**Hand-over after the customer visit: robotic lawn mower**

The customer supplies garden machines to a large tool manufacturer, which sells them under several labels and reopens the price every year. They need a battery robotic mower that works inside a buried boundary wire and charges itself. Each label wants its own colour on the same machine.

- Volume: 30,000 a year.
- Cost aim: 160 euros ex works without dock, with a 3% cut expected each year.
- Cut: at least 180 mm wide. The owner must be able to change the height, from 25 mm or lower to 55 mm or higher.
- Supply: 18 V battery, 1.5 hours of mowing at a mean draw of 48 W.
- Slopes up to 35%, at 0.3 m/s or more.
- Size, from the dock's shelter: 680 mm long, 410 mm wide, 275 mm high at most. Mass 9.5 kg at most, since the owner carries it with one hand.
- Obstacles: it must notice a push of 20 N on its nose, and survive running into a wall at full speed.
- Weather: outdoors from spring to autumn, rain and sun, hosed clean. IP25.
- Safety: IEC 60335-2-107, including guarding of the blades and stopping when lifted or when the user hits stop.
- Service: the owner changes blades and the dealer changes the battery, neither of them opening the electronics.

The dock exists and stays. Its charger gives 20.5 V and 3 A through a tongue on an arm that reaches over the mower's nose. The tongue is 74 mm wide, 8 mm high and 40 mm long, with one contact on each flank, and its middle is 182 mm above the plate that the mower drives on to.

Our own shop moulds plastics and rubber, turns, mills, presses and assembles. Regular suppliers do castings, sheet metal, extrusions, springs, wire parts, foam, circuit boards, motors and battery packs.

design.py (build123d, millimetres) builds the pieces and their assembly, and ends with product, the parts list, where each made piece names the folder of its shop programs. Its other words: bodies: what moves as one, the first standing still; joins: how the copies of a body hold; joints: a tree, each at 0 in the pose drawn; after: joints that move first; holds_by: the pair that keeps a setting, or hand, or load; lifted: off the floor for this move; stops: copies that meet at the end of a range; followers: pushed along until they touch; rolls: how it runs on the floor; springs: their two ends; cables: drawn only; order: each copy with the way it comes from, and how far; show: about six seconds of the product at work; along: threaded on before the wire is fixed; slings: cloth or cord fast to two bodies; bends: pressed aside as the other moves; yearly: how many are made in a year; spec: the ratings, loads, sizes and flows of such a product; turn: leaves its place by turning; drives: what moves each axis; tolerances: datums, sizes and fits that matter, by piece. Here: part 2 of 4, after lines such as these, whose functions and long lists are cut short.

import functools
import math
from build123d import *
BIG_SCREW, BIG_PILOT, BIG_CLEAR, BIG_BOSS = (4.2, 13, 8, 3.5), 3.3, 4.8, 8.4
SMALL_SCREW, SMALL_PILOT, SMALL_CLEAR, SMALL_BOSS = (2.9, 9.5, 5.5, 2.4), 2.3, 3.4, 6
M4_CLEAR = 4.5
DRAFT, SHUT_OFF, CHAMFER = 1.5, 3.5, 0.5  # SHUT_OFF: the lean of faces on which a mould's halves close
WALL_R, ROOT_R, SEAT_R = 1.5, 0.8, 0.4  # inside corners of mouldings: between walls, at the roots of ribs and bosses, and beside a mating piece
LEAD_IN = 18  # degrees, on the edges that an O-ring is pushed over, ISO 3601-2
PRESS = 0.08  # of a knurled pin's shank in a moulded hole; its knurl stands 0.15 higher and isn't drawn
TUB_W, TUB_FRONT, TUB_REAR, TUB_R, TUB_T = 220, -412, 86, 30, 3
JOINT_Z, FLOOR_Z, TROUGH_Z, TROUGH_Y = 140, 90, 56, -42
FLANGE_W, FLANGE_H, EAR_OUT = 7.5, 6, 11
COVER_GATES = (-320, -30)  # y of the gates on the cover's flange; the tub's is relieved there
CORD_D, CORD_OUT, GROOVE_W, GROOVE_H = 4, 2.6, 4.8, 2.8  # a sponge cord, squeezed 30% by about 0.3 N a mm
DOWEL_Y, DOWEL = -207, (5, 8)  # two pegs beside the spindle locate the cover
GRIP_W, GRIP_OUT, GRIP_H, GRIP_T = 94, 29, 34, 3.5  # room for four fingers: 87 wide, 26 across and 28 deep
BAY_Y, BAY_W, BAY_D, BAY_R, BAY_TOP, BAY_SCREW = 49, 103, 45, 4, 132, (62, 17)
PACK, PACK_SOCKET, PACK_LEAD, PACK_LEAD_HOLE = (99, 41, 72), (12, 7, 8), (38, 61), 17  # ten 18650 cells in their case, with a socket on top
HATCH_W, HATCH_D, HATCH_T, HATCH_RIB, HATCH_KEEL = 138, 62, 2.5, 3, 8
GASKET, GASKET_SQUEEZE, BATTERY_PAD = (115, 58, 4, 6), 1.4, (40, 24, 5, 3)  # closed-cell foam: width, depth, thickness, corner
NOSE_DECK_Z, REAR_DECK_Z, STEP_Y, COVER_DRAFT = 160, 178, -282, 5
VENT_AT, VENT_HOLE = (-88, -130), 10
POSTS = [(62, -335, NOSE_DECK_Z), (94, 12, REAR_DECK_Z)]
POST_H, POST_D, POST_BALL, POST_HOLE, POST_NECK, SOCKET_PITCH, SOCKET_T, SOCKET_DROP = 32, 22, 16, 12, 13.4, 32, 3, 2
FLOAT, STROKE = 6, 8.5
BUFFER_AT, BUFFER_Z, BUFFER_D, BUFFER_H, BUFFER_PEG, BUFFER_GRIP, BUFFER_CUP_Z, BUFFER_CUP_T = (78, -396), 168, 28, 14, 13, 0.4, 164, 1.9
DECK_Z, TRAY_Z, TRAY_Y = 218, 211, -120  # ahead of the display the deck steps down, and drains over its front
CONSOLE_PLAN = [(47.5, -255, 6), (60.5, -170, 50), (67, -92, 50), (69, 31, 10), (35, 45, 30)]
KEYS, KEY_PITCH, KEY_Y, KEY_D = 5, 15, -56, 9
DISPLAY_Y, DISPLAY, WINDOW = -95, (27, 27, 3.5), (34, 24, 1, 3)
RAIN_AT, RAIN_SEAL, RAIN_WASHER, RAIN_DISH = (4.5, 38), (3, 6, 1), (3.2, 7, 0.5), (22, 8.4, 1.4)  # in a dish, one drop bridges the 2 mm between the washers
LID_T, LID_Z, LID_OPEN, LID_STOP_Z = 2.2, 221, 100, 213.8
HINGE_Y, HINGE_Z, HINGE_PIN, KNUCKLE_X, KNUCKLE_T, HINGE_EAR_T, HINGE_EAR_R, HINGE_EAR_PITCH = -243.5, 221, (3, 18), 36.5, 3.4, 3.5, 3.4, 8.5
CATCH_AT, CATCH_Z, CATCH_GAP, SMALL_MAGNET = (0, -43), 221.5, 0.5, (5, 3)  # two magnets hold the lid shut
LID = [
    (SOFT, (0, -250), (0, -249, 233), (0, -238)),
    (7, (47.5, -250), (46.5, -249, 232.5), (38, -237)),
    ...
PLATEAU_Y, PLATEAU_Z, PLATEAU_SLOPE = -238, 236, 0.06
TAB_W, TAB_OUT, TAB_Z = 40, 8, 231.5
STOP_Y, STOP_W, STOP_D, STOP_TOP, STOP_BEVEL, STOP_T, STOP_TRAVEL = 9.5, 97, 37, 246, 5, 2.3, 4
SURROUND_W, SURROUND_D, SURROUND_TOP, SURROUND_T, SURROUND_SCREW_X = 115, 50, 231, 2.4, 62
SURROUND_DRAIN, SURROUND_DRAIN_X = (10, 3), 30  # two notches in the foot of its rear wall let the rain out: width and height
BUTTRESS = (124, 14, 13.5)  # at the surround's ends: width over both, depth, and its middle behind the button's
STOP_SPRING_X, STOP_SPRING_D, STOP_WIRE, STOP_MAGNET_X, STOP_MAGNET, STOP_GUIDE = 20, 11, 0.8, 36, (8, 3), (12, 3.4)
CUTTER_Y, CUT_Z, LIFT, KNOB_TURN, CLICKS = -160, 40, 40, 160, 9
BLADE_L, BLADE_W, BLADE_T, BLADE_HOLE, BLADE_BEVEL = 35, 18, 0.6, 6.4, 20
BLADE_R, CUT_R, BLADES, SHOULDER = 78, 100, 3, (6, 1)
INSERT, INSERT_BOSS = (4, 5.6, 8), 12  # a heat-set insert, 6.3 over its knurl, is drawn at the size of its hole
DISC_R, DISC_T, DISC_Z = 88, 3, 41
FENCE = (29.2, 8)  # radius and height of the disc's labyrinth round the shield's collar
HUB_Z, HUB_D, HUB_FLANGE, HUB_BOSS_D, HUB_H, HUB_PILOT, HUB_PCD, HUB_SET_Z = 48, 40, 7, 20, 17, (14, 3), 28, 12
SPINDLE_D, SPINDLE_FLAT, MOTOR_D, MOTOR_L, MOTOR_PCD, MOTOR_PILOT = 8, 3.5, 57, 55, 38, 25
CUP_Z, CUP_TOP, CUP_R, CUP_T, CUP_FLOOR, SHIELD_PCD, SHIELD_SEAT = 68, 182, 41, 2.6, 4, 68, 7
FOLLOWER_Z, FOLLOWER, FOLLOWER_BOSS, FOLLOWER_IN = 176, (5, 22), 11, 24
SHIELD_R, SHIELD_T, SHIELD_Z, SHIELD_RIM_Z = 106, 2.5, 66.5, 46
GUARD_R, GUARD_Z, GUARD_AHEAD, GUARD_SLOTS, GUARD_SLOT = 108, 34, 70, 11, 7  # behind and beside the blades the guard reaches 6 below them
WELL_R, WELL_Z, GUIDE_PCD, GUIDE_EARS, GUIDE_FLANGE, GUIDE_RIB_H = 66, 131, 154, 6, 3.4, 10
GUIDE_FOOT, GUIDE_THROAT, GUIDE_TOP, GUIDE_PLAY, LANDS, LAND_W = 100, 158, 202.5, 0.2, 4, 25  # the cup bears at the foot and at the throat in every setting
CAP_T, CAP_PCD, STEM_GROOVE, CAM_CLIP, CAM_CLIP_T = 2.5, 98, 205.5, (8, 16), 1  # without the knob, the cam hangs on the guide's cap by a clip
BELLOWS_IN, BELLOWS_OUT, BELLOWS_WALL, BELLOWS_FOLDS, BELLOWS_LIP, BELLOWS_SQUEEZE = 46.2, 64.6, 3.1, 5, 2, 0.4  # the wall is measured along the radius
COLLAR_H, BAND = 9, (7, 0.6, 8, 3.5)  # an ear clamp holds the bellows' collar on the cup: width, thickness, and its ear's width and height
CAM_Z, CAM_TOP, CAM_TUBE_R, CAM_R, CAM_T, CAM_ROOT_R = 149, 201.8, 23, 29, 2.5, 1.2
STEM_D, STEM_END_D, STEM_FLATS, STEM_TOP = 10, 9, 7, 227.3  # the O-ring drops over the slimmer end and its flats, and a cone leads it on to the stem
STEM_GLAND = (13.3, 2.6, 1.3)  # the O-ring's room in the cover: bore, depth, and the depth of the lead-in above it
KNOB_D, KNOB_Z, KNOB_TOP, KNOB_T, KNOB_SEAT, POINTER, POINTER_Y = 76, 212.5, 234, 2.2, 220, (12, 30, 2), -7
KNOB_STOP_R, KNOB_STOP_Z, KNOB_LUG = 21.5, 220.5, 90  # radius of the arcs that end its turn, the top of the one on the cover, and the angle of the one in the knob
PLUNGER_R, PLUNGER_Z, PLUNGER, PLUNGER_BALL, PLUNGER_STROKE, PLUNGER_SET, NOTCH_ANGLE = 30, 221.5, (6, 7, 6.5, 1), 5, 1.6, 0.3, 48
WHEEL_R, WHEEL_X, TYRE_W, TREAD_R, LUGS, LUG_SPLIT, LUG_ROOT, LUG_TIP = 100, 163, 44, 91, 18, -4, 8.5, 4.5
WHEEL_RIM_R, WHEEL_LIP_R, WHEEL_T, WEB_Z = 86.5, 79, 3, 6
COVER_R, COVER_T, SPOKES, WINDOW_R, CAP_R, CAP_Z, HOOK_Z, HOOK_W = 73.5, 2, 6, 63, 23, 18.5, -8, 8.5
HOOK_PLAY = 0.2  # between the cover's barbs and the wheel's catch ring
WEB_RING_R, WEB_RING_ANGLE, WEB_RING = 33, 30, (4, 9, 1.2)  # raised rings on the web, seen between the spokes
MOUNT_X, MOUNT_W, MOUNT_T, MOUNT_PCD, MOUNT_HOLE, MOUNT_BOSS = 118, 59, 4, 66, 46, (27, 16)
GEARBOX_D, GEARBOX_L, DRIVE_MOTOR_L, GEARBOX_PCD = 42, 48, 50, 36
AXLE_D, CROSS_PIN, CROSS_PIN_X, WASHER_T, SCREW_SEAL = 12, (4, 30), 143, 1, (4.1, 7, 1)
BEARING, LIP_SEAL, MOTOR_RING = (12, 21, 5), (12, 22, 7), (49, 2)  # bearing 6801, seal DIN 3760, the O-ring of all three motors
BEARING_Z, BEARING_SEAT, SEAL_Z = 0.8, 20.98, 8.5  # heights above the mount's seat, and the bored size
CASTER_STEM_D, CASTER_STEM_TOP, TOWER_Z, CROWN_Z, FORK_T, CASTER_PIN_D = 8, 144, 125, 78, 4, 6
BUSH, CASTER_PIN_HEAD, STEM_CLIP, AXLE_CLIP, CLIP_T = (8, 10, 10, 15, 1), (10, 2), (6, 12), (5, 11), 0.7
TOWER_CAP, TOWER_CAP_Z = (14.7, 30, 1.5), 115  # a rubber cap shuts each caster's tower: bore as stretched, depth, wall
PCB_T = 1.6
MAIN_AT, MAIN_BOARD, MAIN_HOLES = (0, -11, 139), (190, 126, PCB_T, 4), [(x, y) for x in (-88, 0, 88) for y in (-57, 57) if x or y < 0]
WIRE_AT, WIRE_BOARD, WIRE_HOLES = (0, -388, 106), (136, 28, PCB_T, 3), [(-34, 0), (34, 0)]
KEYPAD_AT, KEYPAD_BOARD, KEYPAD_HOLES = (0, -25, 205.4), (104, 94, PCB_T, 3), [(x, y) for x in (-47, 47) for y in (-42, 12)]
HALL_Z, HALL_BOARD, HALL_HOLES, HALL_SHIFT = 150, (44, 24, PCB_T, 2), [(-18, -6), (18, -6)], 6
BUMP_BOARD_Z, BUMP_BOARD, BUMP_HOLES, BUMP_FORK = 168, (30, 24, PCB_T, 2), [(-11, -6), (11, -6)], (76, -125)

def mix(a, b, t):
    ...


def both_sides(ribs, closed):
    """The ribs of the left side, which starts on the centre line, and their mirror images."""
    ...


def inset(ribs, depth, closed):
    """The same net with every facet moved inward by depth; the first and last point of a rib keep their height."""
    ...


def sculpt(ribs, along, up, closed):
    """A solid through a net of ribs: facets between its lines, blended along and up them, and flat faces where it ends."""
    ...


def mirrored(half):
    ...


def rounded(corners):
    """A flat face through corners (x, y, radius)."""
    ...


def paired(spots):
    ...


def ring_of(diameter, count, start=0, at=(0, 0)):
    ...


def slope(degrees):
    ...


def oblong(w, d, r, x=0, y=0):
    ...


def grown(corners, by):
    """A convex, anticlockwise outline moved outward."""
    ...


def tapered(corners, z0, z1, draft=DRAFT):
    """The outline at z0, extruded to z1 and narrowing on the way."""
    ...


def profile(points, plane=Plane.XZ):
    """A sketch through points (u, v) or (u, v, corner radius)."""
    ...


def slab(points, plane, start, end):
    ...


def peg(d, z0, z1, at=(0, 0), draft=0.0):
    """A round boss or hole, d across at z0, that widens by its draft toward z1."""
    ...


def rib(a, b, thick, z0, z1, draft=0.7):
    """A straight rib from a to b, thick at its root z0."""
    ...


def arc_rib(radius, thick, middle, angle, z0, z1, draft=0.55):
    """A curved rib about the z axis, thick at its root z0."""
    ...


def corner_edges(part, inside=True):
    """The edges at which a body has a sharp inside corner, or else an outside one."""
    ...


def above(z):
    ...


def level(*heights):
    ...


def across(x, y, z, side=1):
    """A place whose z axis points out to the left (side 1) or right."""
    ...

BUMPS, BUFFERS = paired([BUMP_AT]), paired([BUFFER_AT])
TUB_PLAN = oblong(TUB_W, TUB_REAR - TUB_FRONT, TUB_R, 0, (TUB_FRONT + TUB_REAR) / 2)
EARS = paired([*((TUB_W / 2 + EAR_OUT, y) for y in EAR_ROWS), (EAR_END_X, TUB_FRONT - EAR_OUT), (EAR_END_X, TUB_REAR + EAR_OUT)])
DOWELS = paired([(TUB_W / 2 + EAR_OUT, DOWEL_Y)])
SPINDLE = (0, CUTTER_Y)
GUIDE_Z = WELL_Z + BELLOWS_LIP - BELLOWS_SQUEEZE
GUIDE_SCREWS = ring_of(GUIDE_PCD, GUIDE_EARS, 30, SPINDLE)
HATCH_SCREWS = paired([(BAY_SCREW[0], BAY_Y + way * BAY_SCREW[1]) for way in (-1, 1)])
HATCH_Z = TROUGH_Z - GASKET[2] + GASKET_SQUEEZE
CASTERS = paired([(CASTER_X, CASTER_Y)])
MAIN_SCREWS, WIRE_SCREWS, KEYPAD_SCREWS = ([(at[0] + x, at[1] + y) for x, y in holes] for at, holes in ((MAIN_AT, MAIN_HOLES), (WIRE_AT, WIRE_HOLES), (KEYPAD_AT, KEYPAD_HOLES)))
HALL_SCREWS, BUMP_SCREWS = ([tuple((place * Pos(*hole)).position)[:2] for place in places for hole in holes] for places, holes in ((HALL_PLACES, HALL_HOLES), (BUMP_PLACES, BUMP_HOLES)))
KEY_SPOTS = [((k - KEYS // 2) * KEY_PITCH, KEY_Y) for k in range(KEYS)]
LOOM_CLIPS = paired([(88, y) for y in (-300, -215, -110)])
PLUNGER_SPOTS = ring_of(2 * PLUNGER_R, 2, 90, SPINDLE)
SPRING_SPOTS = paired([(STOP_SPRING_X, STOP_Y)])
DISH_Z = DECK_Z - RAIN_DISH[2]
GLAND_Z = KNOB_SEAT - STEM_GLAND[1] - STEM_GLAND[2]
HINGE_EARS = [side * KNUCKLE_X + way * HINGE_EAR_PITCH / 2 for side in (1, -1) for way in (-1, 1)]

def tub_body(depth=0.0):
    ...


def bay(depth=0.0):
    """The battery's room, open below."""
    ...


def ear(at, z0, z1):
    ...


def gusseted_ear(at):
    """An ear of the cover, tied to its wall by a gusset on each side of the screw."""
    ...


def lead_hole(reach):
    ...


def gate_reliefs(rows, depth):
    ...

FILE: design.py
@functools.cache
def make_tub():
    floor, under = FLOOR_Z + TUB_T, JOINT_Z - FLANGE_H
    towers = [(x, y, FLOOR_Z if y < TROUGH_Y else TROUGH_Z) for x, y in MAIN_SCREWS]
    pads = [across(MOUNT_X, 0, WHEEL_R, side) for side in (1, -1)]
    flanged = tub_body() + tapered(grown(TUB_PLAN, FLANGE_W), JOINT_Z, under, 2)
    with BuildPart() as tub:
        add(flanged)
        # carrying grip
        add(tapered(oblong(GRIP_W, GRIP_OUT + 10, 5, 0, TUB_REAR + GRIP_OUT / 2 - 5), JOINT_Z, JOINT_Z - GRIP_H, 1))
        add(tapered(oblong(GRIP_W - 2 * GRIP_T, GRIP_OUT - GRIP_T + 4, 2, 0, TUB_REAR + (GRIP_OUT - GRIP_T) / 2 - 2), JOINT_Z - GRIP_H - 0.1, JOINT_Z - GRIP_T, 0.6) - flanged, mode=Mode.SUBTRACT)
        # pads for the motor mounts, battery bay and cutter well
        add([pad * peg(MOUNT_HOLE + 9, 0, -10.5, draft=1) for pad in pads])
        add(tub_body(TUB_T), mode=Mode.SUBTRACT)
        add([bay(TUB_T), peg(2 * (WELL_R + TUB_T + 0.5), WELL_Z, FLOOR_Z, SPINDLE, 1)])
        fillet(corner_edges(tub.part), WALL_R)
        # bosses for the battery cover and the guide, caster towers, board towers
        add([*(peg(BIG_BOSS - 0.4, TROUGH_Z + 11, TROUGH_Z + 1, at, 1) for at in HATCH_SCREWS), *(peg(BIG_BOSS - 0.4, HATCH_Z, TROUGH_Z + 1, at, 1) for at in HATCH_SCREWS)])
        add([peg(BIG_BOSS - 0.6, GUIDE_Z, FLOOR_Z, at, 0.7) for at in GUIDE_SCREWS])
        add([rib(mix(SPINDLE, at, 0.88), mix(SPINDLE, at, 0.97), 3, floor - 1, WELL_Z - 3) for at in GUIDE_SCREWS])
        add([peg(BUSH[3], TOWER_Z, FLOOR_Z, at, 1) for at in CASTERS])
        add([rib(at, (at[0] + dx, at[1] + dy), 2.2, floor - 1, TOWER_CAP_Z) for at in CASTERS for dx, dy in ((-math.copysign(19, at[0]), 0), (0, HALL_HOLES[1][0]))])
        add([peg(8, MAIN_AT[2], z + 1, (x, y), 2.5) for x, y, z in towers])
        add([*(peg(SMALL_BOSS, WIRE_AT[2], FLOOR_Z, at, 1) for at in WIRE_SCREWS), *(peg(7.4, HALL_Z - PCB_T, FLOOR_Z + 1, at, 2) for at in HALL_SCREWS)])
        add(peg(5, MAIN_AT[2], BAY_TOP + 1, (0, MAIN_SCREWS[-1][1]), 1))
        # floor ribs, and forks for the looms
        add([rib((-TUB_W / 2 + 3, y), (TUB_W / 2 - 3, y), 2, floor - 1, floor + 4.5) for y in (-335, -255)])
        add([rib((x + way * 4.5, y - 4), (x + way * 4.5, y + 4), 2.2, floor - 1, floor + 14) for x, y in LOOM_CLIPS for way in (-1, 1)])
        fillet(corner_edges(tub.part).filter_by(above(TROUGH_Z + 1)), ROOT_R)
        # the seal's groove, ears and dowels for the cover, and bosses for the motor mounts
        add(tapered(grown(TUB_PLAN, CORD_OUT + GROOVE_W / 2), JOINT_Z - GROOVE_H, JOINT_Z, 0) - tapered(grown(TUB_PLAN, CORD_OUT - GROOVE_W / 2), 0, JOINT_Z, 0), mode=Mode.SUBTRACT)
        fillet(corner_edges(tub.part).filter_by(level(JOINT_Z - GROOVE_H)), SEAT_R)
        add([s for at in EARS for s in (*ear(at, JOINT_Z - 3, JOINT_Z), peg(BIG_BOSS, JOINT_Z, JOINT_Z - 13, at, -1))])
        add([s for at in DOWELS for s in (*ear(at, JOINT_Z - 3, JOINT_Z), peg(DOWEL[0], JOINT_Z, JOINT_Z + TUB_T, at), peg(DOWEL[0], JOINT_Z + TUB_T, JOINT_Z + DOWEL[1], at, -14))])
        add([pad * peg(BIG_BOSS, 0, -10.5, at, 1) for pad in pads for at in ring_of(MOUNT_PCD, 4, 45)])
        add([*gate_reliefs(COVER_GATES, -0.6), lead_hole(1)], mode=Mode.SUBTRACT)
        add([bay(), peg(PACK_LEAD_HOLE, BAY_TOP - 1, BAY_TOP + 5, PACK_LEAD), peg(2 * WELL_R + 1, WELL_Z, FLOOR_Z, SPINDLE, 1)], mode=Mode.SUBTRACT)
        add([peg(4, MAIN_AT[2] - 12, z, (x, y), 2.5) for x, y, z in towers], mode=Mode.SUBTRACT)
        add([hole for at in HALL_SCREWS for hole in (peg(4, HALL_Z - PCB_T - 12, FLOOR_Z, at, 2), peg(SMALL_PILOT, HALL_Z - PCB_T - 9.5, HALL_Z, at))], mode=Mode.SUBTRACT)
        add([*(peg(BUSH[1], FLOOR_Z, TOWER_Z, at) for at in CASTERS), *(peg(BIG_PILOT, under - 8, JOINT_Z, at) for at in EARS)], mode=Mode.SUBTRACT)
        add([*(peg(BIG_PILOT, GUIDE_Z - 11, GUIDE_Z, at) for at in GUIDE_SCREWS), *(peg(4.2, GUIDE_Z - 13.5, FLOOR_Z, at, 0.7) for at in GUIDE_SCREWS), *(peg(BIG_PILOT, HATCH_Z, HATCH_Z + 11.3, at) for at in HATCH_SCREWS)], mode=Mode.SUBTRACT)
        add([*(peg(SMALL_PILOT, MAIN_AT[2] - 9.5, MAIN_AT[2], at) for at in MAIN_SCREWS), *(peg(SMALL_PILOT, floor, WIRE_AT[2], at) for at in WIRE_SCREWS)], mode=Mode.SUBTRACT)
        with Locations(*pads):
            add([peg(MOUNT_HOLE + 0.3, 0, -16, draft=-0.6), peg(MOUNT_HOLE + 0.3 + 2 * SEAT_R, 0, -1, draft=-45), *(peg(BIG_PILOT, 0, -10, at) for at in ring_of(MOUNT_PCD, 4, 45))], mode=Mode.SUBTRACT)
    return tub.part


def cover_body(depth=0.0):
    with BuildPart() as body:
        add(tapered(grown(TUB_PLAN, -depth), JOINT_Z, REAR_DECK_Z - depth, COVER_DRAFT))
        step = STEP_Y + 0.4 * depth
        add(slab([(-500, NOSE_DECK_Z - depth), (step, NOSE_DECK_Z - depth, TUB_T + depth), (step + 30, NOSE_DECK_Z + 34 - depth), (-500, 200)], Plane.YZ, -200, 200), mode=Mode.SUBTRACT)
        fillet(corner_edges(body.part, inside=False).filter_by(above(JOINT_Z + 1)), 5 - depth)
        add(tapered(grown(mirrored(CONSOLE_PLAN), (DECK_Z - NOSE_DECK_Z) * slope(2) - depth), NOSE_DECK_Z, DECK_Z - depth, 2))
        step = TRAY_Y + 0.4 * depth
        add(slab([(-300, TRAY_Z - depth), (step, TRAY_Z - depth, WALL_R + depth), (step + 10, TRAY_Z + 10 - depth), (-300, 230)], Plane.YZ, -100, 100), mode=Mode.SUBTRACT)
        fillet(corner_edges(body.part), WALL_R + depth)
        if depth:  # outside, the console's edge carries the lid's coaming
            fillet(corner_edges(body.part, inside=False).filter_by(above(JOINT_Z + 1)), WALL_R)
    return body.part


def hinge_ear(x):
    r, top = HINGE_EAR_R, HINGE_Z + HINGE_EAR_R
    side = [(HINGE_Y - 8, TRAY_Z - 1), (HINGE_Y + 9, TRAY_Z - 1), (HINGE_Y + r - 0.9, top, r - 0.4), (HINGE_Y - r, top, r - 0.4), (HINGE_Y - r - 0.2, LID_STOP_Z - 0.5), (HINGE_Y - 7.9, LID_STOP_Z - 0.5)]
    return slab(side, Plane.YZ, x - 5, x + 5) & rib((x, HINGE_Y - 15), (x, HINGE_Y + 15), HINGE_EAR_T + 0.3, TRAY_Z - 1, top + 1, 0.55)


def buffer_peg(at, depth=0.0):
    """A buffer's pedestal, and the peg that it is stretched over."""
    wide, r, seat, top = BUFFER_D / 2 + FLOAT - STROKE - depth, BUFFER_PEG / 2 - depth, BUFFER_Z - depth, BUFFER_Z + BUFFER_H - depth
    side = [(0, NOSE_DECK_Z - 1 - depth), (wide - 0.1, NOSE_DECK_Z - 1 - depth), (wide - 0.25, seat), (r, seat), (r - 0.15, top - 1), (r - 1.1, top), (0, top)]
    return Pos(*at) * Solid.revolve(profile(side), 360, Axis.Z)


def hinge_bore(d):
    return peg(d, -TUB_W / 2, TUB_W / 2).moved(across(0, HINGE_Y, HINGE_Z))


def stem_gland():
    """The room of the O-ring round the cam's stem; its mouth is wider than the ring, and the knob's hub shuts it."""
    bore, deep, lead = STEM_GLAND
    mouth = bore / 2 + lead * slope(LEAD_IN)
    return Pos(*SPINDLE) * Solid.revolve(profile([(0, GLAND_Z), (bore / 2, GLAND_Z), (bore / 2, GLAND_Z + deep, 1), (mouth, KNOB_SEAT), (0, KNOB_SEAT)]), 360, Axis.Z)


def spring_seat(root, tip, at=(0, 0)):
    d = STOP_SPRING_D - 2 * STOP_WIRE - 0.8
    return peg(d, tip, root, at, 1) - peg(d - 3, tip, root, at, -1)


@functools.cache
def make_chassis_cover():
    roof, rear_roof = DECK_Z - TUB_T, REAR_DECK_Z - TUB_T
    coaming = mirrored([(*row[1], 8) for row in LID[1:-1]])
    with BuildPart() as cover:
        add([cover_body(), tapered(grown(TUB_PLAN, FLANGE_W), JOINT_Z, JOINT_Z + TUB_T, 2)])
        fillet(corner_edges(cover.part), WALL_R)
        add(tapered(coaming, TRAY_Z - 1, LID_Z, 0.55) - tapered(grown(coaming, -2.5), LID_Z, TRAY_Z - 1, 1) - tapered(oblong(120, 30, 0, 0, HINGE_Y - 5), 200, 230, 0))
        fillet(corner_edges(cover.part), 0.5)
        add([*(s for at in EARS for s in gusseted_ear(at)), *(s for at in DOWELS for s in ear(at, JOINT_Z, JOINT_Z + TUB_T))])
        add([buffer_peg(at) for at in BUFFERS])
        add([cover_body(TUB_T), *(buffer_peg(at, TUB_T) for at in BUFFERS)], mode=Mode.SUBTRACT)
        # bearing, stop and detent bosses of the height knob, the lid's catch and the stop button's guide
        add([peg(STEM_GLAND[0] + 4.5, KNOB_SEAT, TRAY_Z - 1, SPINDLE, 1), *(peg(PLUNGER[0] + 3.4, PLUNGER_Z - PLUNGER[3], TRAY_Z - 1, at, 0.6) for at in PLUNGER_SPOTS)])
        add(Pos(*SPINDLE) * arc_rib(KNOB_STOP_R, 2.4, 90, 360 - KNOB_TURN - KNOB_LUG + 0.8, TRAY_Z - 1, KNOB_STOP_Z))
        add([peg(SMALL_MAGNET[0] + 3, CATCH_Z, DECK_Z - 1, CATCH_AT, 1), tapered(oblong(*STOP_GUIDE, 1, 0, STOP_Y), DECK_Z - 1, STOP_TOP - STOP_T - STOP_TRAVEL - 0.5, 0.55)])
        # bosses for the boards, and forks for the bump sensors' leads
        add([*(peg(SMALL_BOSS, KEYPAD_AT[2] + PCB_T, roof + 1, at, 1) for at in KEYPAD_SCREWS), *(peg(SMALL_BOSS, BUMP_BOARD_Z, rear_roof + 1, at, 1) for at in BUMP_SCREWS)])
        add([rib((x + way * 2.5, y - 4), (x + way * 2.5, y + 4), 2, rear_roof + 1, rear_roof - 8) for x, y in paired([BUMP_FORK]) for way in (-1, 1)])
        fillet(corner_edges(cover.part).filter_by(above(JOINT_Z + TUB_T - 0.1)), ROOT_R)
        add([tapered(oblong(DOWEL[0] + 0.2 + slot, DOWEL[0] + 0.2, DOWEL[0] / 2, *at), JOINT_Z, JOINT_Z + TUB_T, 0) for at, slot in zip(DOWELS, (0, 1.2))], mode=Mode.SUBTRACT)
        # hinge, stop and catch of the lid
        add([hinge_ear(x) - hinge_bore(HINGE_PIN[0] - PRESS) for x in HINGE_EARS])
        add([rib((x - 10, y), (x + 10, y), 2.2, TRAY_Z - 1, LID_STOP_Z) for x, y in paired([(KNUCKLE_X - 2, HINGE_Y - 8)])])
        add(peg(SMALL_MAGNET[0] + 0.1, CATCH_Z - SMALL_MAGNET[1], CATCH_Z, CATCH_AT), mode=Mode.SUBTRACT)
        # bores and scale of the height knob
        add([peg(PLUNGER[0] - PRESS, TRAY_Z + 1, PLUNGER_Z, at) for at in PLUNGER_SPOTS], mode=Mode.SUBTRACT)
        add([peg(STEM_D + 0.3, KNOB_SEAT, 200, SPINDLE, 0.55), stem_gland(), peg(STEM_D, TRAY_Z - 1, TRAY_Z - TUB_T, SPINDLE, 45)], mode=Mode.SUBTRACT)
        with Locations((*SPINDLE, TRAY_Z)):
            with PolarLocations(KNOB_D / 2 + 5, CLICKS, -90 - KNOB_TURN / 2, KNOB_TURN, endpoint=True):
                Box(5, 1.2, 1, mode=Mode.SUBTRACT)
        # keys, display and stop button
        add([peg(KEY_D + 1, roof - 1, DECK_Z, at) for at in KEY_SPOTS], mode=Mode.SUBTRACT)
        add([tapered(oblong(23, 14, 1, 0, DISPLAY_Y), DECK_Z, roof - 1), tapered(oblong(WINDOW[0] + 0.4, WINDOW[1] + 0.4, 3, 0, DISPLAY_Y), DECK_Z, DECK_Z - WINDOW[2])], mode=Mode.SUBTRACT)
        add([spring_seat(DECK_Z - 1, DECK_Z + 3.5, at) for at in SPRING_SPOTS])
        add([peg(SMALL_BOSS, DECK_Z - 10.5, roof + 1, at, 1) for at in paired([(SURROUND_SCREW_X, STOP_Y)])])
        add([peg(SMALL_PILOT, DECK_Z - 8.5, DECK_Z, at) for at in paired([(SURROUND_SCREW_X, STOP_Y)])], mode=Mode.SUBTRACT)
        # pilot holes for the boards, the rain sensor's dish, and the holes through the decks
        add([*(peg(SMALL_PILOT, 200, DECK_Z - 2.2, at) for at in KEYPAD_SCREWS), *(peg(SMALL_PILOT, BUMP_BOARD_Z, BUMP_BOARD_Z + 8.5, at) for at in BUMP_SCREWS)], mode=Mode.SUBTRACT)
        add(tapered(oblong(*RAIN_DISH[:2], 4, 0, RAIN_AT[1]), DECK_Z, DISH_Z, 5), mode=Mode.SUBTRACT)
        through = [*((POST_HOLE, at) for at in paired(POSTS)), (VENT_HOLE, VENT_AT), *((3.2, at) for at in paired([RAIN_AT])), *((BIG_CLEAR, at) for at in EARS)]
        add([peg(d, JOINT_Z, 230, at) for d, at in through], mode=Mode.SUBTRACT)
    return cover.part


def make_perimeter_seal():
    with BuildPart() as seal:
        path = rounded(grown(TUB_PLAN, CORD_OUT)).outer_wire()
        with BuildSketch(Plane(path @ 0, z_dir=path % 0)):
            Circle(CORD_D / 2)
        sweep(path=path)
    return seal.part


def make_battery_cover():
    """The sealing face lies on z = 0; the pack stands on the ribs, and the keels hold it flat against the gasket."""
    with BuildPart() as hatch:
        add(tapered(oblong(HATCH_W, HATCH_D, 6), 0, -HATCH_T))
        add(tapered(oblong(BAY_W - 1, BAY_D - 1, 3.5), 0, HATCH_RIB))
        fillet(corner_edges(hatch.part), SEAT_R)
        add(tapered(oblong(BAY_W - 5, BAY_D - 5, 1.5), HATCH_RIB, 0), mode=Mode.SUBTRACT)
        add([rib((x, -BAY_D / 2 + 1.5), (x, BAY_D / 2 - 1.5), 1.6, 0, HATCH_RIB) for x in (-30, 0, 30)])
        fillet(corner_edges(hatch.part), ROOT_R)
        add([rib((-HATCH_W / 2 + 5, y), (HATCH_W / 2 - 5, y), 2, 1 - HATCH_T, -HATCH_T - HATCH_KEEL) for y in (-25, -9, 9, 25)])
        fillet(corner_edges(hatch.part), ROOT_R)
        with GridLocations(2 * BAY_SCREW[0], 2 * BAY_SCREW[1], 2, 2):
            Hole(BIG_CLEAR / 2)
    return hatch.part


def make_battery_gasket():
    with BuildPart() as gasket:
        with BuildSketch():
            RectangleRounded(*GASKET[:2], GASKET[3])
            RectangleRounded(BAY_W, BAY_D, BAY_R, mode=Mode.SUBTRACT)
        extrude(amount=GASKET[2])
    return gasket.part


def make_plate(w, d, t, r, holes=()):
    """A pad, pane or bare circuit board."""
    with BuildPart() as plate:
        with BuildSketch():
            RectangleRounded(w, d, r)
            if holes:
                with Locations(*holes):
                    Circle(1.6, mode=Mode.SUBTRACT)
        extrude(amount=t)
    return plate.part


def make_battery_pad():
    return make_plate(*BATTERY_PAD)


def make_display_window():
    return make_plate(*WINDOW)


def make_main_board():
    return make_plate(*MAIN_BOARD, MAIN_HOLES)


def make_boundary_board():
    return make_plate(*WIRE_BOARD, WIRE_HOLES)


def make_keypad_board():
    return make_plate(*KEYPAD_BOARD, KEYPAD_HOLES)


def make_hall_board():
    return make_plate(*HALL_BOARD, HALL_HOLES)


def make_bump_board():
    return make_plate(*BUMP_BOARD, BUMP_HOLES)


# ---- Console

BUTTON_Z = SURROUND_TOP - SURROUND_T - STOP_T
STOP_SPRING_L = STOP_TOP - STOP_T - DECK_Z
STEM_NECK = KNOB_SEAT + (STEM_D - STEM_END_D) / 2 / slope(LEAD_IN)


def on_plateau(x, y, depth=0.0):
    return x, y, PLATEAU_Z + (y - PLATEAU_Y) * PLATEAU_SLOPE - depth


def lid_body(depth=0.0):
    ribs = both_sides([[(*rim, LID_Z), shoulder, on_plateau(*top), on_plateau(*mix(top, (0, -170), 0.5))] for _, rim, shoulder, top in LID], True)
    ribs = [[rim, shoulder, on_plateau(*top[:2], depth)] for rim, shoulder, top, _ in inset(ribs, depth, True)]
    return sculpt(ribs, [[row[0] for row in LID + LID[-2:0:-1]]] * 3, [(0, 3.5, 0)] * len(ribs), True)


def lid_tab():
    return tapered(oblong(TAB_W, TAB_OUT + 3.5, 2, 0, LID[-1][2][1] + TAB_OUT / 2 + 0.25), TAB_Z, TAB_Z + LID_T, 3)


def lid_notches():
    """They let the front wall swing past the hinge's ears."""
    return [tapered(oblong(HINGE_EAR_T + 1.7, 8, 0, x, HINGE_Y - 4), LID_Z, HINGE_Z + 5, 3) for x in HINGE_EARS]


def lid_knuckle(x):
    """It runs out aft as a rib, which spreads a push on the open lid."""
    front, low, top = HINGE_Y - 5.4, HINGE_Z - 4, PLATEAU_Z + 3
    side = [(front, LID_Z), (HINGE_Y - 2.5, low, 3), (HINGE_Y + 3.5, low, 3), (HINGE_Y + 13, HINGE_Z + 5, 10), (HINGE_Y + 55, top), (front, top)]
    return slab(side, Plane.YZ, x - 5, x + 5) & rib((x, front - 5), (x, HINGE_Y + 60), KNUCKLE_T, top, low - 1, 0.55)


@functools.cache
def make_lid():
    catch = CATCH_Z + CATCH_GAP
    with BuildPart() as inside:
        add([lid_knuckle(KNUCKLE_X), lid_knuckle(-KNUCKLE_X), peg(SMALL_MAGNET[0] + 2.6, catch, PLATEAU_Z + 5, CATCH_AT, 0.6)])
        add([peg(SMALL_MAGNET[0] + 0.1, catch, catch + SMALL_MAGNET[1], CATCH_AT), peg(4.4, catch, PLATEAU_Z + 5, CATCH_AT, -0.6)], mode=Mode.SUBTRACT)
        add(lid_body(LID_T / 2) + tapered(oblong(90, 30, 0, 0, HINGE_Y), LID_Z, TRAY_Z, 0), mode=Mode.INTERSECT)
    with BuildPart() as lid:
        add([lid_body(), lid_tab()])
        add(lid_body(LID_T), mode=Mode.SUBTRACT)
        add(inside.solids())
        add([*lid_notches(), hinge_bore(HINGE_PIN[0] + 0.3)], mode=Mode.SUBTRACT)
        fillet(corner_edges(lid.part).filter_by(lambda edge: edge.length > 30 and (edge @ 0.5).Y < SPINDLE[1]), LID_T / 4)  # along the knuckles' ribs
    return lid.part


def button_body(depth=0.0):
    """The stop button about its own middle, at its height in the mower."""
    with BuildPart() as body:
        add(tapered(oblong(STOP_W + 0.5 - 2 * depth, STOP_D + 0.5 - 2 * depth, 3 - 0.3 * depth), BUTTON_Z, STOP_TOP - STOP_BEVEL - 0.4 * depth, 1))
        top = body.faces().sort_by(Axis.Z)[-1]
        bevel = STOP_BEVEL - 0.6 * depth
        size = top.bounding_box().size
        loft([top, Pos(0, 0, STOP_TOP - depth) * rounded(oblong(size.X - 2.8 * bevel, size.Y - 1.2 * bevel, 1 + 0.4 * depth))], ruled=True)
        if depth:
            fillet(corner_edges(body.part, inside=False).filter_by(above(BUTTON_Z + 1)), depth / 2)
    return body.part


def make_stop_button():
    """A slot on the deck's blade keeps it upright fore and aft. Struck at one end it rocks, and that end's magnet, which both stop channels read, makes the whole stroke."""
    roof, foot, (long, thick) = STOP_TOP - STOP_T, DECK_Z + STOP_TRAVEL, STOP_GUIDE
    slot_w, slot_d = long + 5, thick + 0.5
    with BuildPart() as button:
        add([button_body(), tapered(oblong(STOP_W + 5, STOP_D - 12, 2), BUTTON_Z, BUTTON_Z + STOP_T, 1)])
        add(button_body(STOP_T), mode=Mode.SUBTRACT)
        add(tapered(oblong(slot_w + 1.5, slot_d + 3.2, 0), roof + 1, foot, 0.55))
        with GridLocations(slot_w + 1.5, 0, 2, 1):
            add(rib((0, 1.7 - STOP_D / 2), (0, STOP_D / 2 - 1.7), 1.6, roof, foot, 0.55))
        add(tapered(oblong(slot_w, slot_d, 0), foot, roof, 0.55), mode=Mode.SUBTRACT)
        with GridLocations(2 * STOP_MAGNET_X, 0, 2, 1):
            add(peg(STOP_MAGNET[0] + 2.2, foot, roof + 1, draft=0.55))
        fillet(corner_edges(button.part).filter_by(lambda edge: abs((edge @ 0.5).X) < STOP_W / 2 - STOP_T), STOP_T / 4)
        with GridLocations(2 * STOP_SPRING_X, 0, 2, 1):
            add(spring_seat(roof + 1, roof - 5))
        with GridLocations(2 * STOP_MAGNET_X, 0, 2, 1):
            add([peg(STOP_MAGNET[0] + 0.1, foot, foot + STOP_MAGNET[1]), peg(STOP_MAGNET[0] - 0.6, foot, roof, draft=-0.55)], mode=Mode.SUBTRACT)
    return button.part


def surround_body(depth=0.0):
    return tapered(grown(oblong(SURROUND_W, SURROUND_D, 8), -depth), DECK_Z, SURROUND_TOP - depth, 12)


def buttresses(depth=0.0):
    (wide, deep, y), top = BUTTRESS, SURROUND_TOP - 0.4 - depth
    front = slab(mirrored([(wide / 2 - 1.1 * depth, DECK_Z), (SURROUND_W / 2 - 2.5 - depth, top)]), Plane.XZ, -50, 50)
    return front & tapered(oblong(2 * wide, deep - 2 * depth, 0, 0, y), DECK_Z, top, 5)


def surround_drains():
    wide, high = SURROUND_DRAIN
    return [tapered(oblong(wide, 3 * SURROUND_T, 0, *at), DECK_Z, DECK_Z + high, 5) for at in paired([(SURROUND_DRAIN_X, (SURROUND_D - SURROUND_T) / 2)])]


def make_stop_surround():
    with BuildPart() as surround:
        add(surround_body())
        fillet(surround.edges().group_by(Axis.Z)[-1], 1.5)
        add([tapered(oblong(2 * SURROUND_SCREW_X + 9, 10, 4), DECK_Z, DECK_Z + SURROUND_T), buttresses()])
        add([surround_body(SURROUND_T), buttresses(SURROUND_T), tapered(oblong(STOP_W + 1.4, STOP_D + 2, 3.2), DECK_Z, 240, 0)], mode=Mode.SUBTRACT)
        add([peg(SMALL_CLEAR, DECK_Z, DECK_Z + SURROUND_T, at) for at in paired([(SURROUND_SCREW_X, 0)])], mode=Mode.SUBTRACT)
        add(surround_drains(), mode=Mode.SUBTRACT)
    return surround.part


def make_keypad_mat():
    """It stands on the keypad board (z = 0); its raised rim is bonded to the deck, and the web between the keys stays free."""
    high = DECK_Z - TUB_T - KEYPAD_AT[2] - PCB_T
    key = profile([(0, 5.3), (2, 5.3), (2.2, high - 1.3), (KEY_D / 2, high - 1.3), (KEY_D / 2 - 0.2, high + 5, 1), (0, high + 5)])
    with BuildPart() as mat:
        add(tapered(oblong(KEYS * KEY_PITCH + 8, 20, 4), 0, high, 1))
        add([tapered(oblong(KEYS * KEY_PITCH + 2, 14, 1), *ends, 1) for ends in ((0, high - 1.7), (high, high - 0.5))], mode=Mode.SUBTRACT)
        with GridLocations(KEY_PITCH, 0, KEYS, 1):
            add(Solid.revolve(key, 360, Axis.Z))
    return mat.part


def knob_body(depth=0.0):
    r, top = KNOB_D / 2 - depth, KNOB_TOP - depth
    return Solid.revolve(profile([(0, KNOB_Z), (r, KNOB_Z), (r - 0.5, top - 3.5 + 0.3 * depth, 1), (r - 6 + 0.8 * depth, top, 2), (0, top)]), 360, Axis.Z)


def stem_end(play, z0, z1):
    """The two flats by which the knob turns the cam."""
    return peg(STEM_END_D + play, z0, z1) & tapered(oblong(STEM_FLATS + play, 20, 0), z0, z1, 0)


def make_height_knob():
    roof, ring, r = KNOB_TOP - KNOB_T, PLUNGER_Z + PLUNGER_SET, PLUNGER_BALL / 2
    apex = PLUNGER_Z + PLUNGER_STROKE - PLUNGER_SET - r + r / math.cos(math.radians(NOTCH_ANGLE))
    half = (apex - ring + 0.1) / slope(NOTCH_ANGLE)
    with BuildPart() as knob:
        add(knob_body())
        with PolarLocations(KNOB_D / 2 + 1.6, 18):
            add(peg(5, KNOB_Z, KNOB_TOP, draft=1.5), mode=Mode.SUBTRACT)
        add(knob_body(KNOB_T), mode=Mode.SUBTRACT)
        revolve(profile([(PLUNGER_R - 1.4, ring), (PLUNGER_R + 1.4, ring), (PLUNGER_R + 1.6, roof + 1), (PLUNGER_R - 1.6, roof + 1)]))
        add([peg(16, KNOB_SEAT, roof + 1, draft=1), arc_rib(KNOB_STOP_R, 1.9, -90, KNOB_LUG + 0.3, roof + 1, TRAY_Z + 4)])
        fillet(corner_edges(knob.part).filter_by(above(roof - 0.5)), ROOT_R)
        add(tapered(oblong(POINTER[0] + 4, POINTER[1] + 4, 3, 0, POINTER_Y), roof + 1, roof - 1.8))
        add([stem_end(0.15, STEM_NECK, STEM_TOP), peg(STEM_END_D + 0.15, STEM_NECK + 0.3, KNOB_SEAT, draft=LEAD_IN)], mode=Mode.SUBTRACT)
        add([peg(SMALL_CLEAR, KNOB_SEAT, 240), peg(7, STEM_TOP + KNOB_T, 240)], mode=Mode.SUBTRACT)
        add(tapered(oblong(*POINTER[:2], 1.5, 0, POINTER_Y), KNOB_TOP - POINTER[2], 240, 0), mode=Mode.SUBTRACT)
        with PolarLocations(PLUNGER_R, len(PLUNGER_SPOTS) * CLICKS, 90):
            add(slab([(-half, ring - 0.1), (half, ring - 0.1), (0, apex)], Plane.YZ, -2, 2), mode=Mode.SUBTRACT)
    return knob.part


def make_knob_pointer():
    """A self-adhesive cap over the knob's screw."""
    with BuildPart() as pointer:
        add(tapered(oblong(POINTER[0] - 0.3, POINTER[1] - 1.2, 1.5), 0, POINTER[2], 0))
        add(tapered([(0, -13, 0), (4, -3, 0), (-4, -3, 0)], POINTER[2], POINTER[2] + 0.5, 0))
    return pointer.part


# ---- Cutter and height unit: each about the spindle, at its height in the mower

MOTOR_Z = CUP_Z + CUP_FLOOR
FOLD_Z = CUP_Z + COLLAR_H + BELLOWS_LIP
GUIDE_BORE = CUP_R + GUIDE_PLAY
CAP_SCREWS = ring_of(CAP_PCD, LANDS, 45)
CAM_LEAD = LIFT * 360 / KNOB_TURN
RAMP_Z = FOLLOWER_Z - FOLLOWER[0] / 2 * math.hypot(1, CAM_LEAD / (2 * math.pi * FOLLOWER_IN))  # under the followers
CABLE_NOTCH = (7.2, 18)


def ramp(radius, drop, first, last):
    """One of the cam's two helical steps, from angle first to last; it passes under a follower at angle 0."""
    turns = [first + (last - first) * k / 16 for k in range(17)]
    sections = [profile([(18, CAM_Z - 1), (36, CAM_Z - 1), (36, z), (18, z)], Plane.XZ.rotated((0, 0, a))).outer_wire() for a in turns for z in [RAMP_Z - drop + a * CAM_LEAD / 360]]
    cliff = Rot(0, 0, last - 0.2) * slab([(0, CAM_Z - 2), (10, CAM_Z - 2), (10, CAM_TOP), (-1, CAM_TOP)], Plane.YZ, 0, 50)
    return (Solid.make_loft(sections) & peg(2 * radius, CAM_Z, CAM_TOP, draft=-0.6)) - cliff


@functools.cache
def make_height_cam():
    half, tube, root = KNOB_TURN / 2, 2 * CAM_TUBE_R, STEM_D / 2 + (KNOB_SEAT - CAM_TOP) * slope(0.55)
    with BuildPart() as cam:
        add(peg(tube + 0.4, CAM_Z, CAM_TOP, draft=-0.6))
        with PolarLocations(0, 2):
            add(ramp(CAM_R, 0, -half - 3, half + 10))
        add(peg(tube + 0.4 - 2 * CAM_T, CAM_Z, CAM_TOP - 3, draft=-0.6), mode=Mode.SUBTRACT)
        with PolarLocations(0, 2):
            add(ramp(CAM_R - CAM_T, 3, -half + 8, half + 4), mode=Mode.SUBTRACT)
        revolve(profile([(0, CAM_TOP), (root, CAM_TOP), (STEM_D / 2, KNOB_SEAT, 1), (STEM_END_D / 2, STEM_NECK), (0, STEM_NECK)]))
        fillet(corner_edges(cam.part), CAM_ROOT_R)
        fillet(corner_edges(cam.part, inside=False).filter_by(level(CAM_TOP)), CAM_ROOT_R + CAM_T)
        add(stem_end(0, STEM_NECK, STEM_TOP) & peg(STEM_END_D - 2 * CHAMFER, STEM_TOP, STEM_NECK, draft=45))
        add(Pos(0, 0, STEM_GROOVE) * make_ring(CAM_CLIP[0], 2 * STEM_D, CAM_CLIP_T + 0.1), mode=Mode.SUBTRACT)
        add([peg(SMALL_PILOT, STEM_TOP - 9, STEM_TOP), peg(5, CAM_TOP - 3, STEM_TOP - 11.5, draft=-0.6)], mode=Mode.SUBTRACT)
    return cam.part

def ring_groove(z, way):
    """The groove of a motor's O-ring, in a face at z."""
    r, cord = MOTOR_RING[0] / 2, MOTOR_RING[1]
    return Solid.revolve(profile([(r - 0.1, z), (r + cord + 0.5, z), (r + cord + 0.5, z + way * 0.75 * cord), (r - 0.1, z + way * 0.75 * cord)]), 360, Axis.Z)


def cup_bore():
    return peg(2 * (CUP_R - CUP_T), CUP_TOP, MOTOR_Z, draft=-0.55)


def cable_notch():
    return tapered(oblong(CABLE_NOTCH[0], 20, 0, 0, CUP_R), CUP_TOP, CUP_TOP - CABLE_NOTCH[1], 3)


def make_motor_cup():
    with BuildPart() as cup:
        add(peg(2 * CUP_R, CUP_Z, CUP_TOP))
        chamfer(cup.edges().group_by(Axis.Z)[0], 2 * CHAMFER)
        with Locations(*(across(FOLLOWER_IN + FOLLOWER[1], 0, FOLLOWER_Z, side) for side in (1, -1))):
            add(peg(FOLLOWER_BOSS - 0.2, 0, -7, draft=0.8))
        add([cup_bore(), cable_notch()], mode=Mode.SUBTRACT)
        add([peg(BIG_BOSS, CUP_Z + 13, MOTOR_Z - 1, at, 1) for at in ring_of(SHIELD_PCD + 1, 4, 45)])
        fillet(corner_edges(cup.part).filter_by(above(FOLLOWER_Z - FOLLOWER_BOSS), reverse=True), ROOT_R)
        add([peg(SHIELD_SEAT, SHIELD_Z, CUP_Z + 1, at, 1) for at in ring_of(SHIELD_PCD, 4, 45)])
        add([*(peg(BIG_PILOT, SHIELD_Z, SHIELD_Z + 11.5, at) for at in ring_of(SHIELD_PCD, 4, 45)), ring_groove(MOTOR_Z, -1)], mode=Mode.SUBTRACT)
        add([peg(MOTOR_PILOT + 0.1, CUP_Z, MOTOR_Z), *(peg(M4_CLEAR, CUP_Z, MOTOR_Z, at) for at in ring_of(MOTOR_PCD, 4))], mode=Mode.SUBTRACT)
        add(peg(FOLLOWER[0] + 0.1, -50, 50).moved(across(0, 0, FOLLOWER_Z)), mode=Mode.SUBTRACT)
    return cup.part


def guide_sectors():
    """Where the guide's bore narrows on down to its lands, instead of widening below the throat."""
    return [Rot(0, 0, 45 + k * 360 / LANDS) * tapered(oblong(20, LAND_W, 0, GUIDE_BORE), GUIDE_TOP, GUIDE_FOOT, 3) for k in range(LANDS)]


def guide_slots():
    """Two for the followers, and one for the motor's lead."""
    mouth, floor = oblong(20, FOLLOWER_BOSS + 1.4, 0, CUP_R), FOLLOWER_Z - LIFT / 2 - FOLLOWER_BOSS / 2 - 1
    slot = tapered(mouth, GUIDE_TOP, GUIDE_THROAT, 0.55) + tapered(grown(mouth, (GUIDE_THROAT - GUIDE_TOP) * slope(0.55)), GUIDE_THROAT, floor, 3)
    return [Rot(0, 0, turn) * slot for turn in (0, 90, 180)]


def make_cutter_guide():
    """Its bore has draft throughout, and is narrowest at a throat and at four lands in its foot. A ring and ribs hold the flange flat on the bellows' lip."""
    bore, top, column = GUIDE_BORE, GUIDE_Z + GUIDE_FLANGE, CAP_PCD / 2
    lip, crest = WELL_R + 2, top + GUIDE_RIB_H
    inside = [(bore + 0.5, GUIDE_TOP), (bore, GUIDE_THROAT), (bore + 0.6, GUIDE_FOOT)]
    with BuildPart() as guide:
        ring = [(lip + 1.3, top, 1.2), (lip + 1.1, crest), (lip - 1.1, crest), (lip - 1.3, top, WALL_R)]
        revolve(profile([*inside, (bore + 3, GUIDE_FOOT), (bore + 3.35, GUIDE_Z, WALL_R), (WELL_R + 5, GUIDE_Z), (WELL_R + 4.9, top), *ring, (bore + 3.7, top, WALL_R), (bore + 3, GUIDE_TOP)]))
        with PolarLocations(GUIDE_PCD / 2 - 3, GUIDE_EARS, 30):
            add(tapered(oblong(17, 11, 5), GUIDE_Z, top))
        with PolarLocations(0, GUIDE_EARS, 30):
            add(rib((bore + 2, 0), (lip, 0), 2.6, top - 1, crest))
        with PolarLocations(0, LANDS, 45):
            add(tapered([(bore + 1, -5.2, 0), (column + 5.2, -5.2, 5), (column + 5.2, 5.2, 5), (bore + 1, 5.2, 0)], top - 1, GUIDE_TOP, 1.1))
        fillet(corner_edges(guide.part).filter_by(above(top - 0.1)), ROOT_R)
        with PolarLocations(0, LANDS, 45):
            add([peg(4.2, GUIDE_TOP - 11, GUIDE_Z - WALL_R, (column, 0), 1.1), peg(SMALL_PILOT, GUIDE_TOP - 8.5, GUIDE_TOP, (column, 0))], mode=Mode.SUBTRACT)
        add([sector & peg(2 * bore + 3, GUIDE_FOOT, GUIDE_TOP) for sector in guide_sectors()])
        add([sector & peg(2 * bore, GUIDE_FOOT, GUIDE_TOP, draft=0.55) for sector in guide_sectors()], mode=Mode.SUBTRACT)
        add([*guide_slots(), *(peg(BIG_CLEAR, GUIDE_Z, top, at) for at in ring_of(GUIDE_PCD, GUIDE_EARS, 30))], mode=Mode.SUBTRACT)
    return guide.part


def make_guide_cap():
    """It lies on the guide at z = 0, ties its slots shut, centres the cam's stem, and stops the cup when the mower is turned over."""
    lip = GUIDE_BORE + 4.3
    with BuildPart() as cap:
        add(peg(2 * lip + 4, 0, CAP_T, draft=-DRAFT))
        with PolarLocations(CAP_PCD / 2 - 2, LANDS, 45):
            add(tapered(oblong(13, 9, 4), 0, CAP_T))
        with PolarLocations(0, LANDS, 22.5):
            add(arc_rib(lip, 2.2, 0, 12, 0, -3, 5))
        add([peg(STEM_D + 1.2, 0, CAP_T), *(peg(SMALL_CLEAR, 0, CAP_T, at) for at in CAP_SCREWS)], mode=Mode.SUBTRACT)
    return cap.part


def bellows_folds(shift):
    count = 2 * BELLOWS_FOLDS
    return [((BELLOWS_OUT - BELLOWS_WALL if k % 2 else BELLOWS_IN) + shift, FOLD_Z + (WELL_Z - FOLD_Z) * k / count) for k in range(count + 1)]


def make_bellows():
    """Its deep folds give 2 N at either end of the travel, so the cutter's 10 N keep the followers on the cam."""
    top, rim, neck, web = WELL_Z + BELLOWS_LIP, WELL_R + 4.5, CUP_R + BELLOWS_LIP, CUP_Z + COLLAR_H
    with BuildPart() as bellows:
        collar = [(CUP_R + 1, FOLD_Z), (CUP_R, FOLD_Z - 1), (CUP_R, CUP_Z), (neck, CUP_Z), (neck, web), (BELLOWS_IN + BELLOWS_WALL, web)]
        revolve(profile([*collar, *bellows_folds(BELLOWS_WALL), (rim, WELL_Z), (rim, top), (BELLOWS_IN, top), *reversed(bellows_folds(0))]))
    return bellows.part


def shield_line(depth):
    return [(56 - 0.1 * depth, SHIELD_Z - depth), (SHIELD_R - 3 - 0.7 * depth, 57 - 0.85 * depth), (SHIELD_R - depth, SHIELD_RIM_Z)]


def guard_body(r, ahead, top, draft):
    """Round behind the spindle and straight beside it; it narrows upward to r."""
    r += (top - GUARD_Z) * slope(draft)
    return tapered([(r, -ahead, 0), (r, r, r - 0.5), (-r, r, r - 0.5), (-r, -ahead, 0)], GUARD_Z, top, draft)


def guard_openings():
    """The room under the guard, open ahead for the grass, and the slots that let clippings out."""
    slot = tapered(oblong(12, GUARD_SLOT, 0, GUARD_R), GUARD_Z, SHIELD_RIM_Z - 2, 3)
    return [guard_body(GUARD_R - SHIELD_T, 2 * GUARD_R, SHIELD_RIM_Z, 3), *(Rot(0, 0, 180 * (k + 1) / (GUARD_SLOTS + 1)) * slot for k in range(GUARD_SLOTS))]


def make_blade_shield():
    collar = HUB_D / 2 + 4
    with BuildPart() as shield:
        (a, b, c), (d, e, f) = shield_line(0), shield_line(SHIELD_T)
        revolve(profile([(collar, SHIELD_Z), (*a, 10), (*b, 4), c, f, (*e, 1.5), (*d, 8), (collar + 2.4, SHIELD_Z - SHIELD_T), (collar + 2.1, HUB_Z + 4), (collar + 0.3, HUB_Z + 4)]))
        add(guard_body(GUARD_R, GUARD_AHEAD, SHIELD_RIM_Z + SHIELD_T, 3) - [*guard_openings(), peg(2 * SHIELD_R - 3.4, GUARD_Z, SHIELD_Z)])
        add([peg(BIG_CLEAR, SHIELD_Z - SHIELD_T, SHIELD_Z, at) for at in ring_of(SHIELD_PCD, 4, 45)], mode=Mode.SUBTRACT)
    return shield.part


def disc_line(rise):
    return [(40, HUB_Z - DISC_T + rise), (58, DISC_Z + rise)]


def make_blade_disc():
    top = DISC_Z + DISC_T
    with BuildPart() as disc:
        r, crest = FENCE[0], HUB_Z + FENCE[1]
        fence = [(r + 1.2, HUB_Z), (r + 0.9, crest), (r - 0.9, crest), (r - 1.2, HUB_Z)]
        rim = [(DISC_R, DISC_Z), (DISC_R - 0.3, top + 3), (DISC_R - 2.3, top + 3), (DISC_R - 2.6, top)]
        revolve(profile([(HUB_PILOT[0] / 2 + 0.05, HUB_Z - DISC_T), *disc_line(0), *rim, *reversed(disc_line(DISC_T)), *fence, (HUB_PILOT[0] / 2 + 0.05, HUB_Z)]))
        with PolarLocations(BLADE_R, BLADES, 90):
            add(peg(INSERT_BOSS, DISC_Z + INSERT[2] + 3, DISC_Z + 1, draft=1))
            add(peg(INSERT[1], DISC_Z, DISC_Z + INSERT[2] + 1), mode=Mode.SUBTRACT)
        add([peg(M4_CLEAR, DISC_Z, HUB_Z, at) for at in ring_of(HUB_PCD, 3, 90)], mode=Mode.SUBTRACT)
    return disc.part


def make_disc_hub():
    """The face for the disc lies on z = 0; the set screw enters from +x."""
    r, boss, (pilot, low), c = HUB_D / 2, HUB_BOSS_D / 2, HUB_PILOT, CHAMFER
    with BuildPart() as hub:
        revolve(profile([(0, -low), (pilot / 2 - c, -low), (pilot / 2, c - low), (pilot / 2, 0), (r - c, 0), (r, c), (r, HUB_FLANGE - c), (r - c, HUB_FLANGE), (boss, HUB_FLANGE, 0.4), (boss, HUB_H - c), (boss - c, HUB_H), (0, HUB_H)]))
        Hole(SPINDLE_D / 2 + 0.01)
        add(peg(SPINDLE_D, HUB_H - c, HUB_H, draft=45), mode=Mode.SUBTRACT)
        add([peg(4, 0, HUB_FLANGE, at) for at in ring_of(HUB_PCD, 3, 90)], mode=Mode.SUBTRACT)
        add(peg(4, 0, boss + 1).moved(across(0, 0, HUB_SET_Z)), mode=Mode.SUBTRACT)
    return hub.part


def make_blade():
    """Its pivot is the origin, and both long edges cut."""
    tip, half = CUT_R - BLADE_R, BLADE_W / 2
    bevel = BLADE_T / slope(BLADE_BEVEL)
    with BuildPart() as blade:
        add(slab([(-half, 0), (half, 0), (half - bevel, BLADE_T), (bevel - half, BLADE_T)], Plane.YZ, tip - BLADE_L, tip))
        Hole(BLADE_HOLE / 2)
    return blade.part


# ---- Rear wheels and drives: z is the axle and points outward

SIDE = TYRE_W / 2
DISH_R, HOOK_R, PIN_Z = COVER_R + 0.8, WINDOW_R - 0.4, CROSS_PIN_X - WHEEL_X
RIM_LINE = [(WHEEL_RIM_R - 0.6, -SIDE), (WHEEL_RIM_R, SIDE - 4), (WHEEL_LIP_R, SIDE - 4), (WHEEL_LIP_R - 0.1, SIDE)]


HUB_END, HUB_BORE = PIN_Z - 5, AXLE_D + 0.1


@functools.cache
def make_wheel_body():
    web, bore, channel, (pin_d, pin_l) = WEB_Z - WHEEL_T, HUB_BORE / 2, SIDE - 4 - WHEEL_T, CROSS_PIN
    with BuildPart() as wheel:
        outside = [(DISH_R + 0.4, SIDE), (DISH_R, WEB_Z), (bore, WEB_Z)]
        hub = [(bore, HUB_END + 0.8), (bore + 0.8, HUB_END), (bore + 2.6, HUB_END), (bore + 3.1, web)]
        catch = [(HOOK_R - 2.5, web), (HOOK_R - 2.3, HOOK_Z + HOOK_PLAY), (HOOK_R - 0.4, HOOK_Z + HOOK_PLAY), (HOOK_R - 0.2, web)]
        rim = [(DISH_R + WHEEL_T, web), (DISH_R + WHEEL_T + 0.3, channel), (WHEEL_RIM_R - 3.3, channel), (WHEEL_RIM_R - 2.8, -SIDE)]
        revolve(profile([*RIM_LINE, *outside, *hub, *catch, *rim]))
        with PolarLocations(0, SPOKES):
            add(rib((bore + 1, 0), (WHEEL_RIM_R - 2, 0), 2.5, channel + 1, -14) - peg(2 * DISH_R + WHEEL_T, web + 1, SIDE))
        # the cross pin lies in a slot between two cheeks
        add(tapered(oblong(pin_l + 7.5, pin_d + 6.4, 2), web + 1, HUB_END, 0.6) - peg(2 * bore + 2, HUB_END, WEB_Z))
        add(tapered(oblong(pin_l + 2, pin_d + 0.2, 0), HUB_END, PIN_Z + pin_d / 2, 0.55), mode=Mode.SUBTRACT)
        with GridLocations(pin_l - 5.2, 0, 2, 1):
            add(tapered(oblong(7, pin_d, 0), PIN_Z, web, 0.6), mode=Mode.SUBTRACT)
        with PolarLocations(WEB_RING_R, 3, WEB_RING_ANGLE):
            add(peg(WEB_RING[1], WEB_Z + WEB_RING[2], WEB_Z, draft=5) - peg(WEB_RING[0], WEB_Z, WEB_Z + WEB_RING[2], draft=5))
        with PolarLocations(HOOK_R + 1.7, 3, 30):
            Box(3.8, HOOK_W + 0.5, 2 * WEB_Z, mode=Mode.SUBTRACT)
    return wheel.part


def lug(z0, z1):
    """A tread bar from the tyre's parting z0 to its side z1, where it runs down the shoulder."""
    def section(z, tip, slim):
        return Pos(0, 0, z) * rounded([(WHEEL_RIM_R + 1, slim - LUG_ROOT / 2, 0), (tip, slim - LUG_TIP / 2, 1), (tip, LUG_TIP / 2 - slim, 1), (WHEEL_RIM_R + 1, LUG_ROOT / 2 - slim, 0)])
    knee = z1 - math.copysign(2.5, z1)
    return Solid.make_loft([section(*row).outer_wire() for row in ((z0, WHEEL_R, 0), (knee, WHEEL_R - 0.4, 0.35), (z1, WHEEL_R - 3, 0.6))], ruled=True)


@functools.cache
def make_tyre():
    with BuildPart() as tyre:
        revolve(profile([(TREAD_R - 0.6, -SIDE, 2), (TREAD_R, LUG_SPLIT), (TREAD_R - 0.7, SIDE, 2), *reversed(RIM_LINE)]))
        with PolarLocations(0, LUGS):
            add(lug(LUG_SPLIT, SIDE))
        with PolarLocations(0, LUGS, 180 / LUGS):
            add(lug(LUG_SPLIT, -SIDE))
    return tyre.part


def wheel_cover_body(depth=0.0):
    """Dished ring, spokes and cap, standing on the wheel's web."""
    top, d = SIDE - 1 - depth, depth
    with BuildPart() as body:
        with PolarLocations(0, SPOKES):
            ends = [profile([(-w / 2 + 1.2 * d, WEB_Z), (w / 2 - 1.2 * d, WEB_Z), (7.5 - 0.8 * d, z - d, d / 2), (0.8 * d - 7.5, z - d, d / 2)], Plane.YZ.offset(x)).outer_wire() for x, w, z in ((18, 19, 15), (COVER_R - 2.5 - d / 2, 25, 18.5))]
            add(Solid.make_loft(ends, ruled=True))
        revolve(profile([(0, WEB_Z), (CAP_R + 4 - 1.1 * d, WEB_Z), (CAP_R + 1 - d, CAP_Z - 2 - 0.7 * d, d / 2), (CAP_R - 1 - d, CAP_Z - 0.5 - d, d / 2), (0, CAP_Z - d)]))
        crest = [(COVER_R - 0.3 - d, top - 2, d / 2)] if d else [(COVER_R - 0.3, top), (COVER_R - 2, top), (COVER_R - 2.5, top - 1.5)]
        revolve(profile([(WINDOW_R + 1.4 * d, WEB_Z), (COVER_R - d, WEB_Z), *crest]))
        if not depth:
            fillet(corner_edges(body.part), ROOT_R)
    return body.part


def hook_blade(side):
    """A hook of the wheel cover with this side view; it narrows from its root to its barb."""
    return slab(side, Plane.XZ, -HOOK_W, HOOK_W) & tapered(oblong(20, HOOK_W, 0), WEB_Z + 1, HOOK_Z - 5, SHUT_OFF)


def make_wheel_cover():
    with BuildPart() as cover:
        add(wheel_cover_body())
        add(wheel_cover_body(COVER_T), mode=Mode.SUBTRACT)
        with PolarLocations(0, SPOKES):  # raised strip on each spoke
            add(Pos(52, 0, 17.3) * Rot(0, -3.8, 0) * tapered([(-20, 0, 0), (-15, -3.2, 0), (18.5, -3.2, 0), (18.5, 3.2, 0), (-15, 3.2, 0)], -0.8, 1.4, 10))
        with PolarLocations(HOOK_R, 3, 30):  # snap hooks
            add(hook_blade([(0.2, WEB_Z + 0.1), (0, HOOK_Z), (-1, HOOK_Z), (-1, HOOK_Z - 0.8), (0.4, HOOK_Z - 3.5), (1.5, HOOK_Z - 3.5), (2, WEB_Z + 0.1)]))
    return cover.part


def make_motor_mount():
    """It seats on the tub at z = 0, with the gearbox on its inner face."""
    (boss, high), seat = MOUNT_BOSS, BEARING_SEAT / 2
    with BuildPart() as mount:
        add(tapered(oblong(MOUNT_W, MOUNT_W, 7), 0, MOUNT_T))
        add(peg(boss, high, MOUNT_T - 1, draft=1))
        with PolarLocations(0, 4, 45):
            add(rib((boss / 2 - 1, 0), (26, 0), 2.4, MOUNT_T - 1, high - 6))
        fillet(corner_edges(mount.part), ROOT_R)
        revolve(profile([(GEARBOX_D / 2 + 0.1, 0), (GEARBOX_D / 2 + 0.1, -3), (MOUNT_HOLE / 2 - 0.5, -3), (MOUNT_HOLE / 2, -2.4), (MOUNT_HOLE / 2, 0)]))
        add(ring_groove(0, 1), mode=Mode.SUBTRACT)
        fillet(corner_edges(mount.part).filter_by(above(MOUNT_T - 1), reverse=True), SEAT_R)
        revolve(profile([(0, 0), (seat + CHAMFER, 0), (seat, BEARING_Z), (seat, BEARING_Z + BEARING[2]), (9.2, BEARING_Z + BEARING[2]), (9.3, SEAL_Z), (LIP_SEAL[1] / 2, SEAL_Z), (LIP_SEAL[1] / 2, high - 0.5), (LIP_SEAL[1] / 2 + 0.4, high), (0, high)]), mode=Mode.SUBTRACT)
        add([*(peg(BIG_CLEAR, 0, MOUNT_T, at) for at in ring_of(MOUNT_PCD, 4, 45)), *(peg(M4_CLEAR, 0, MOUNT_T, at) for at in ring_of(GEARBOX_PCD, 4))], mode=Mode.SUBTRACT)
    return mount.part
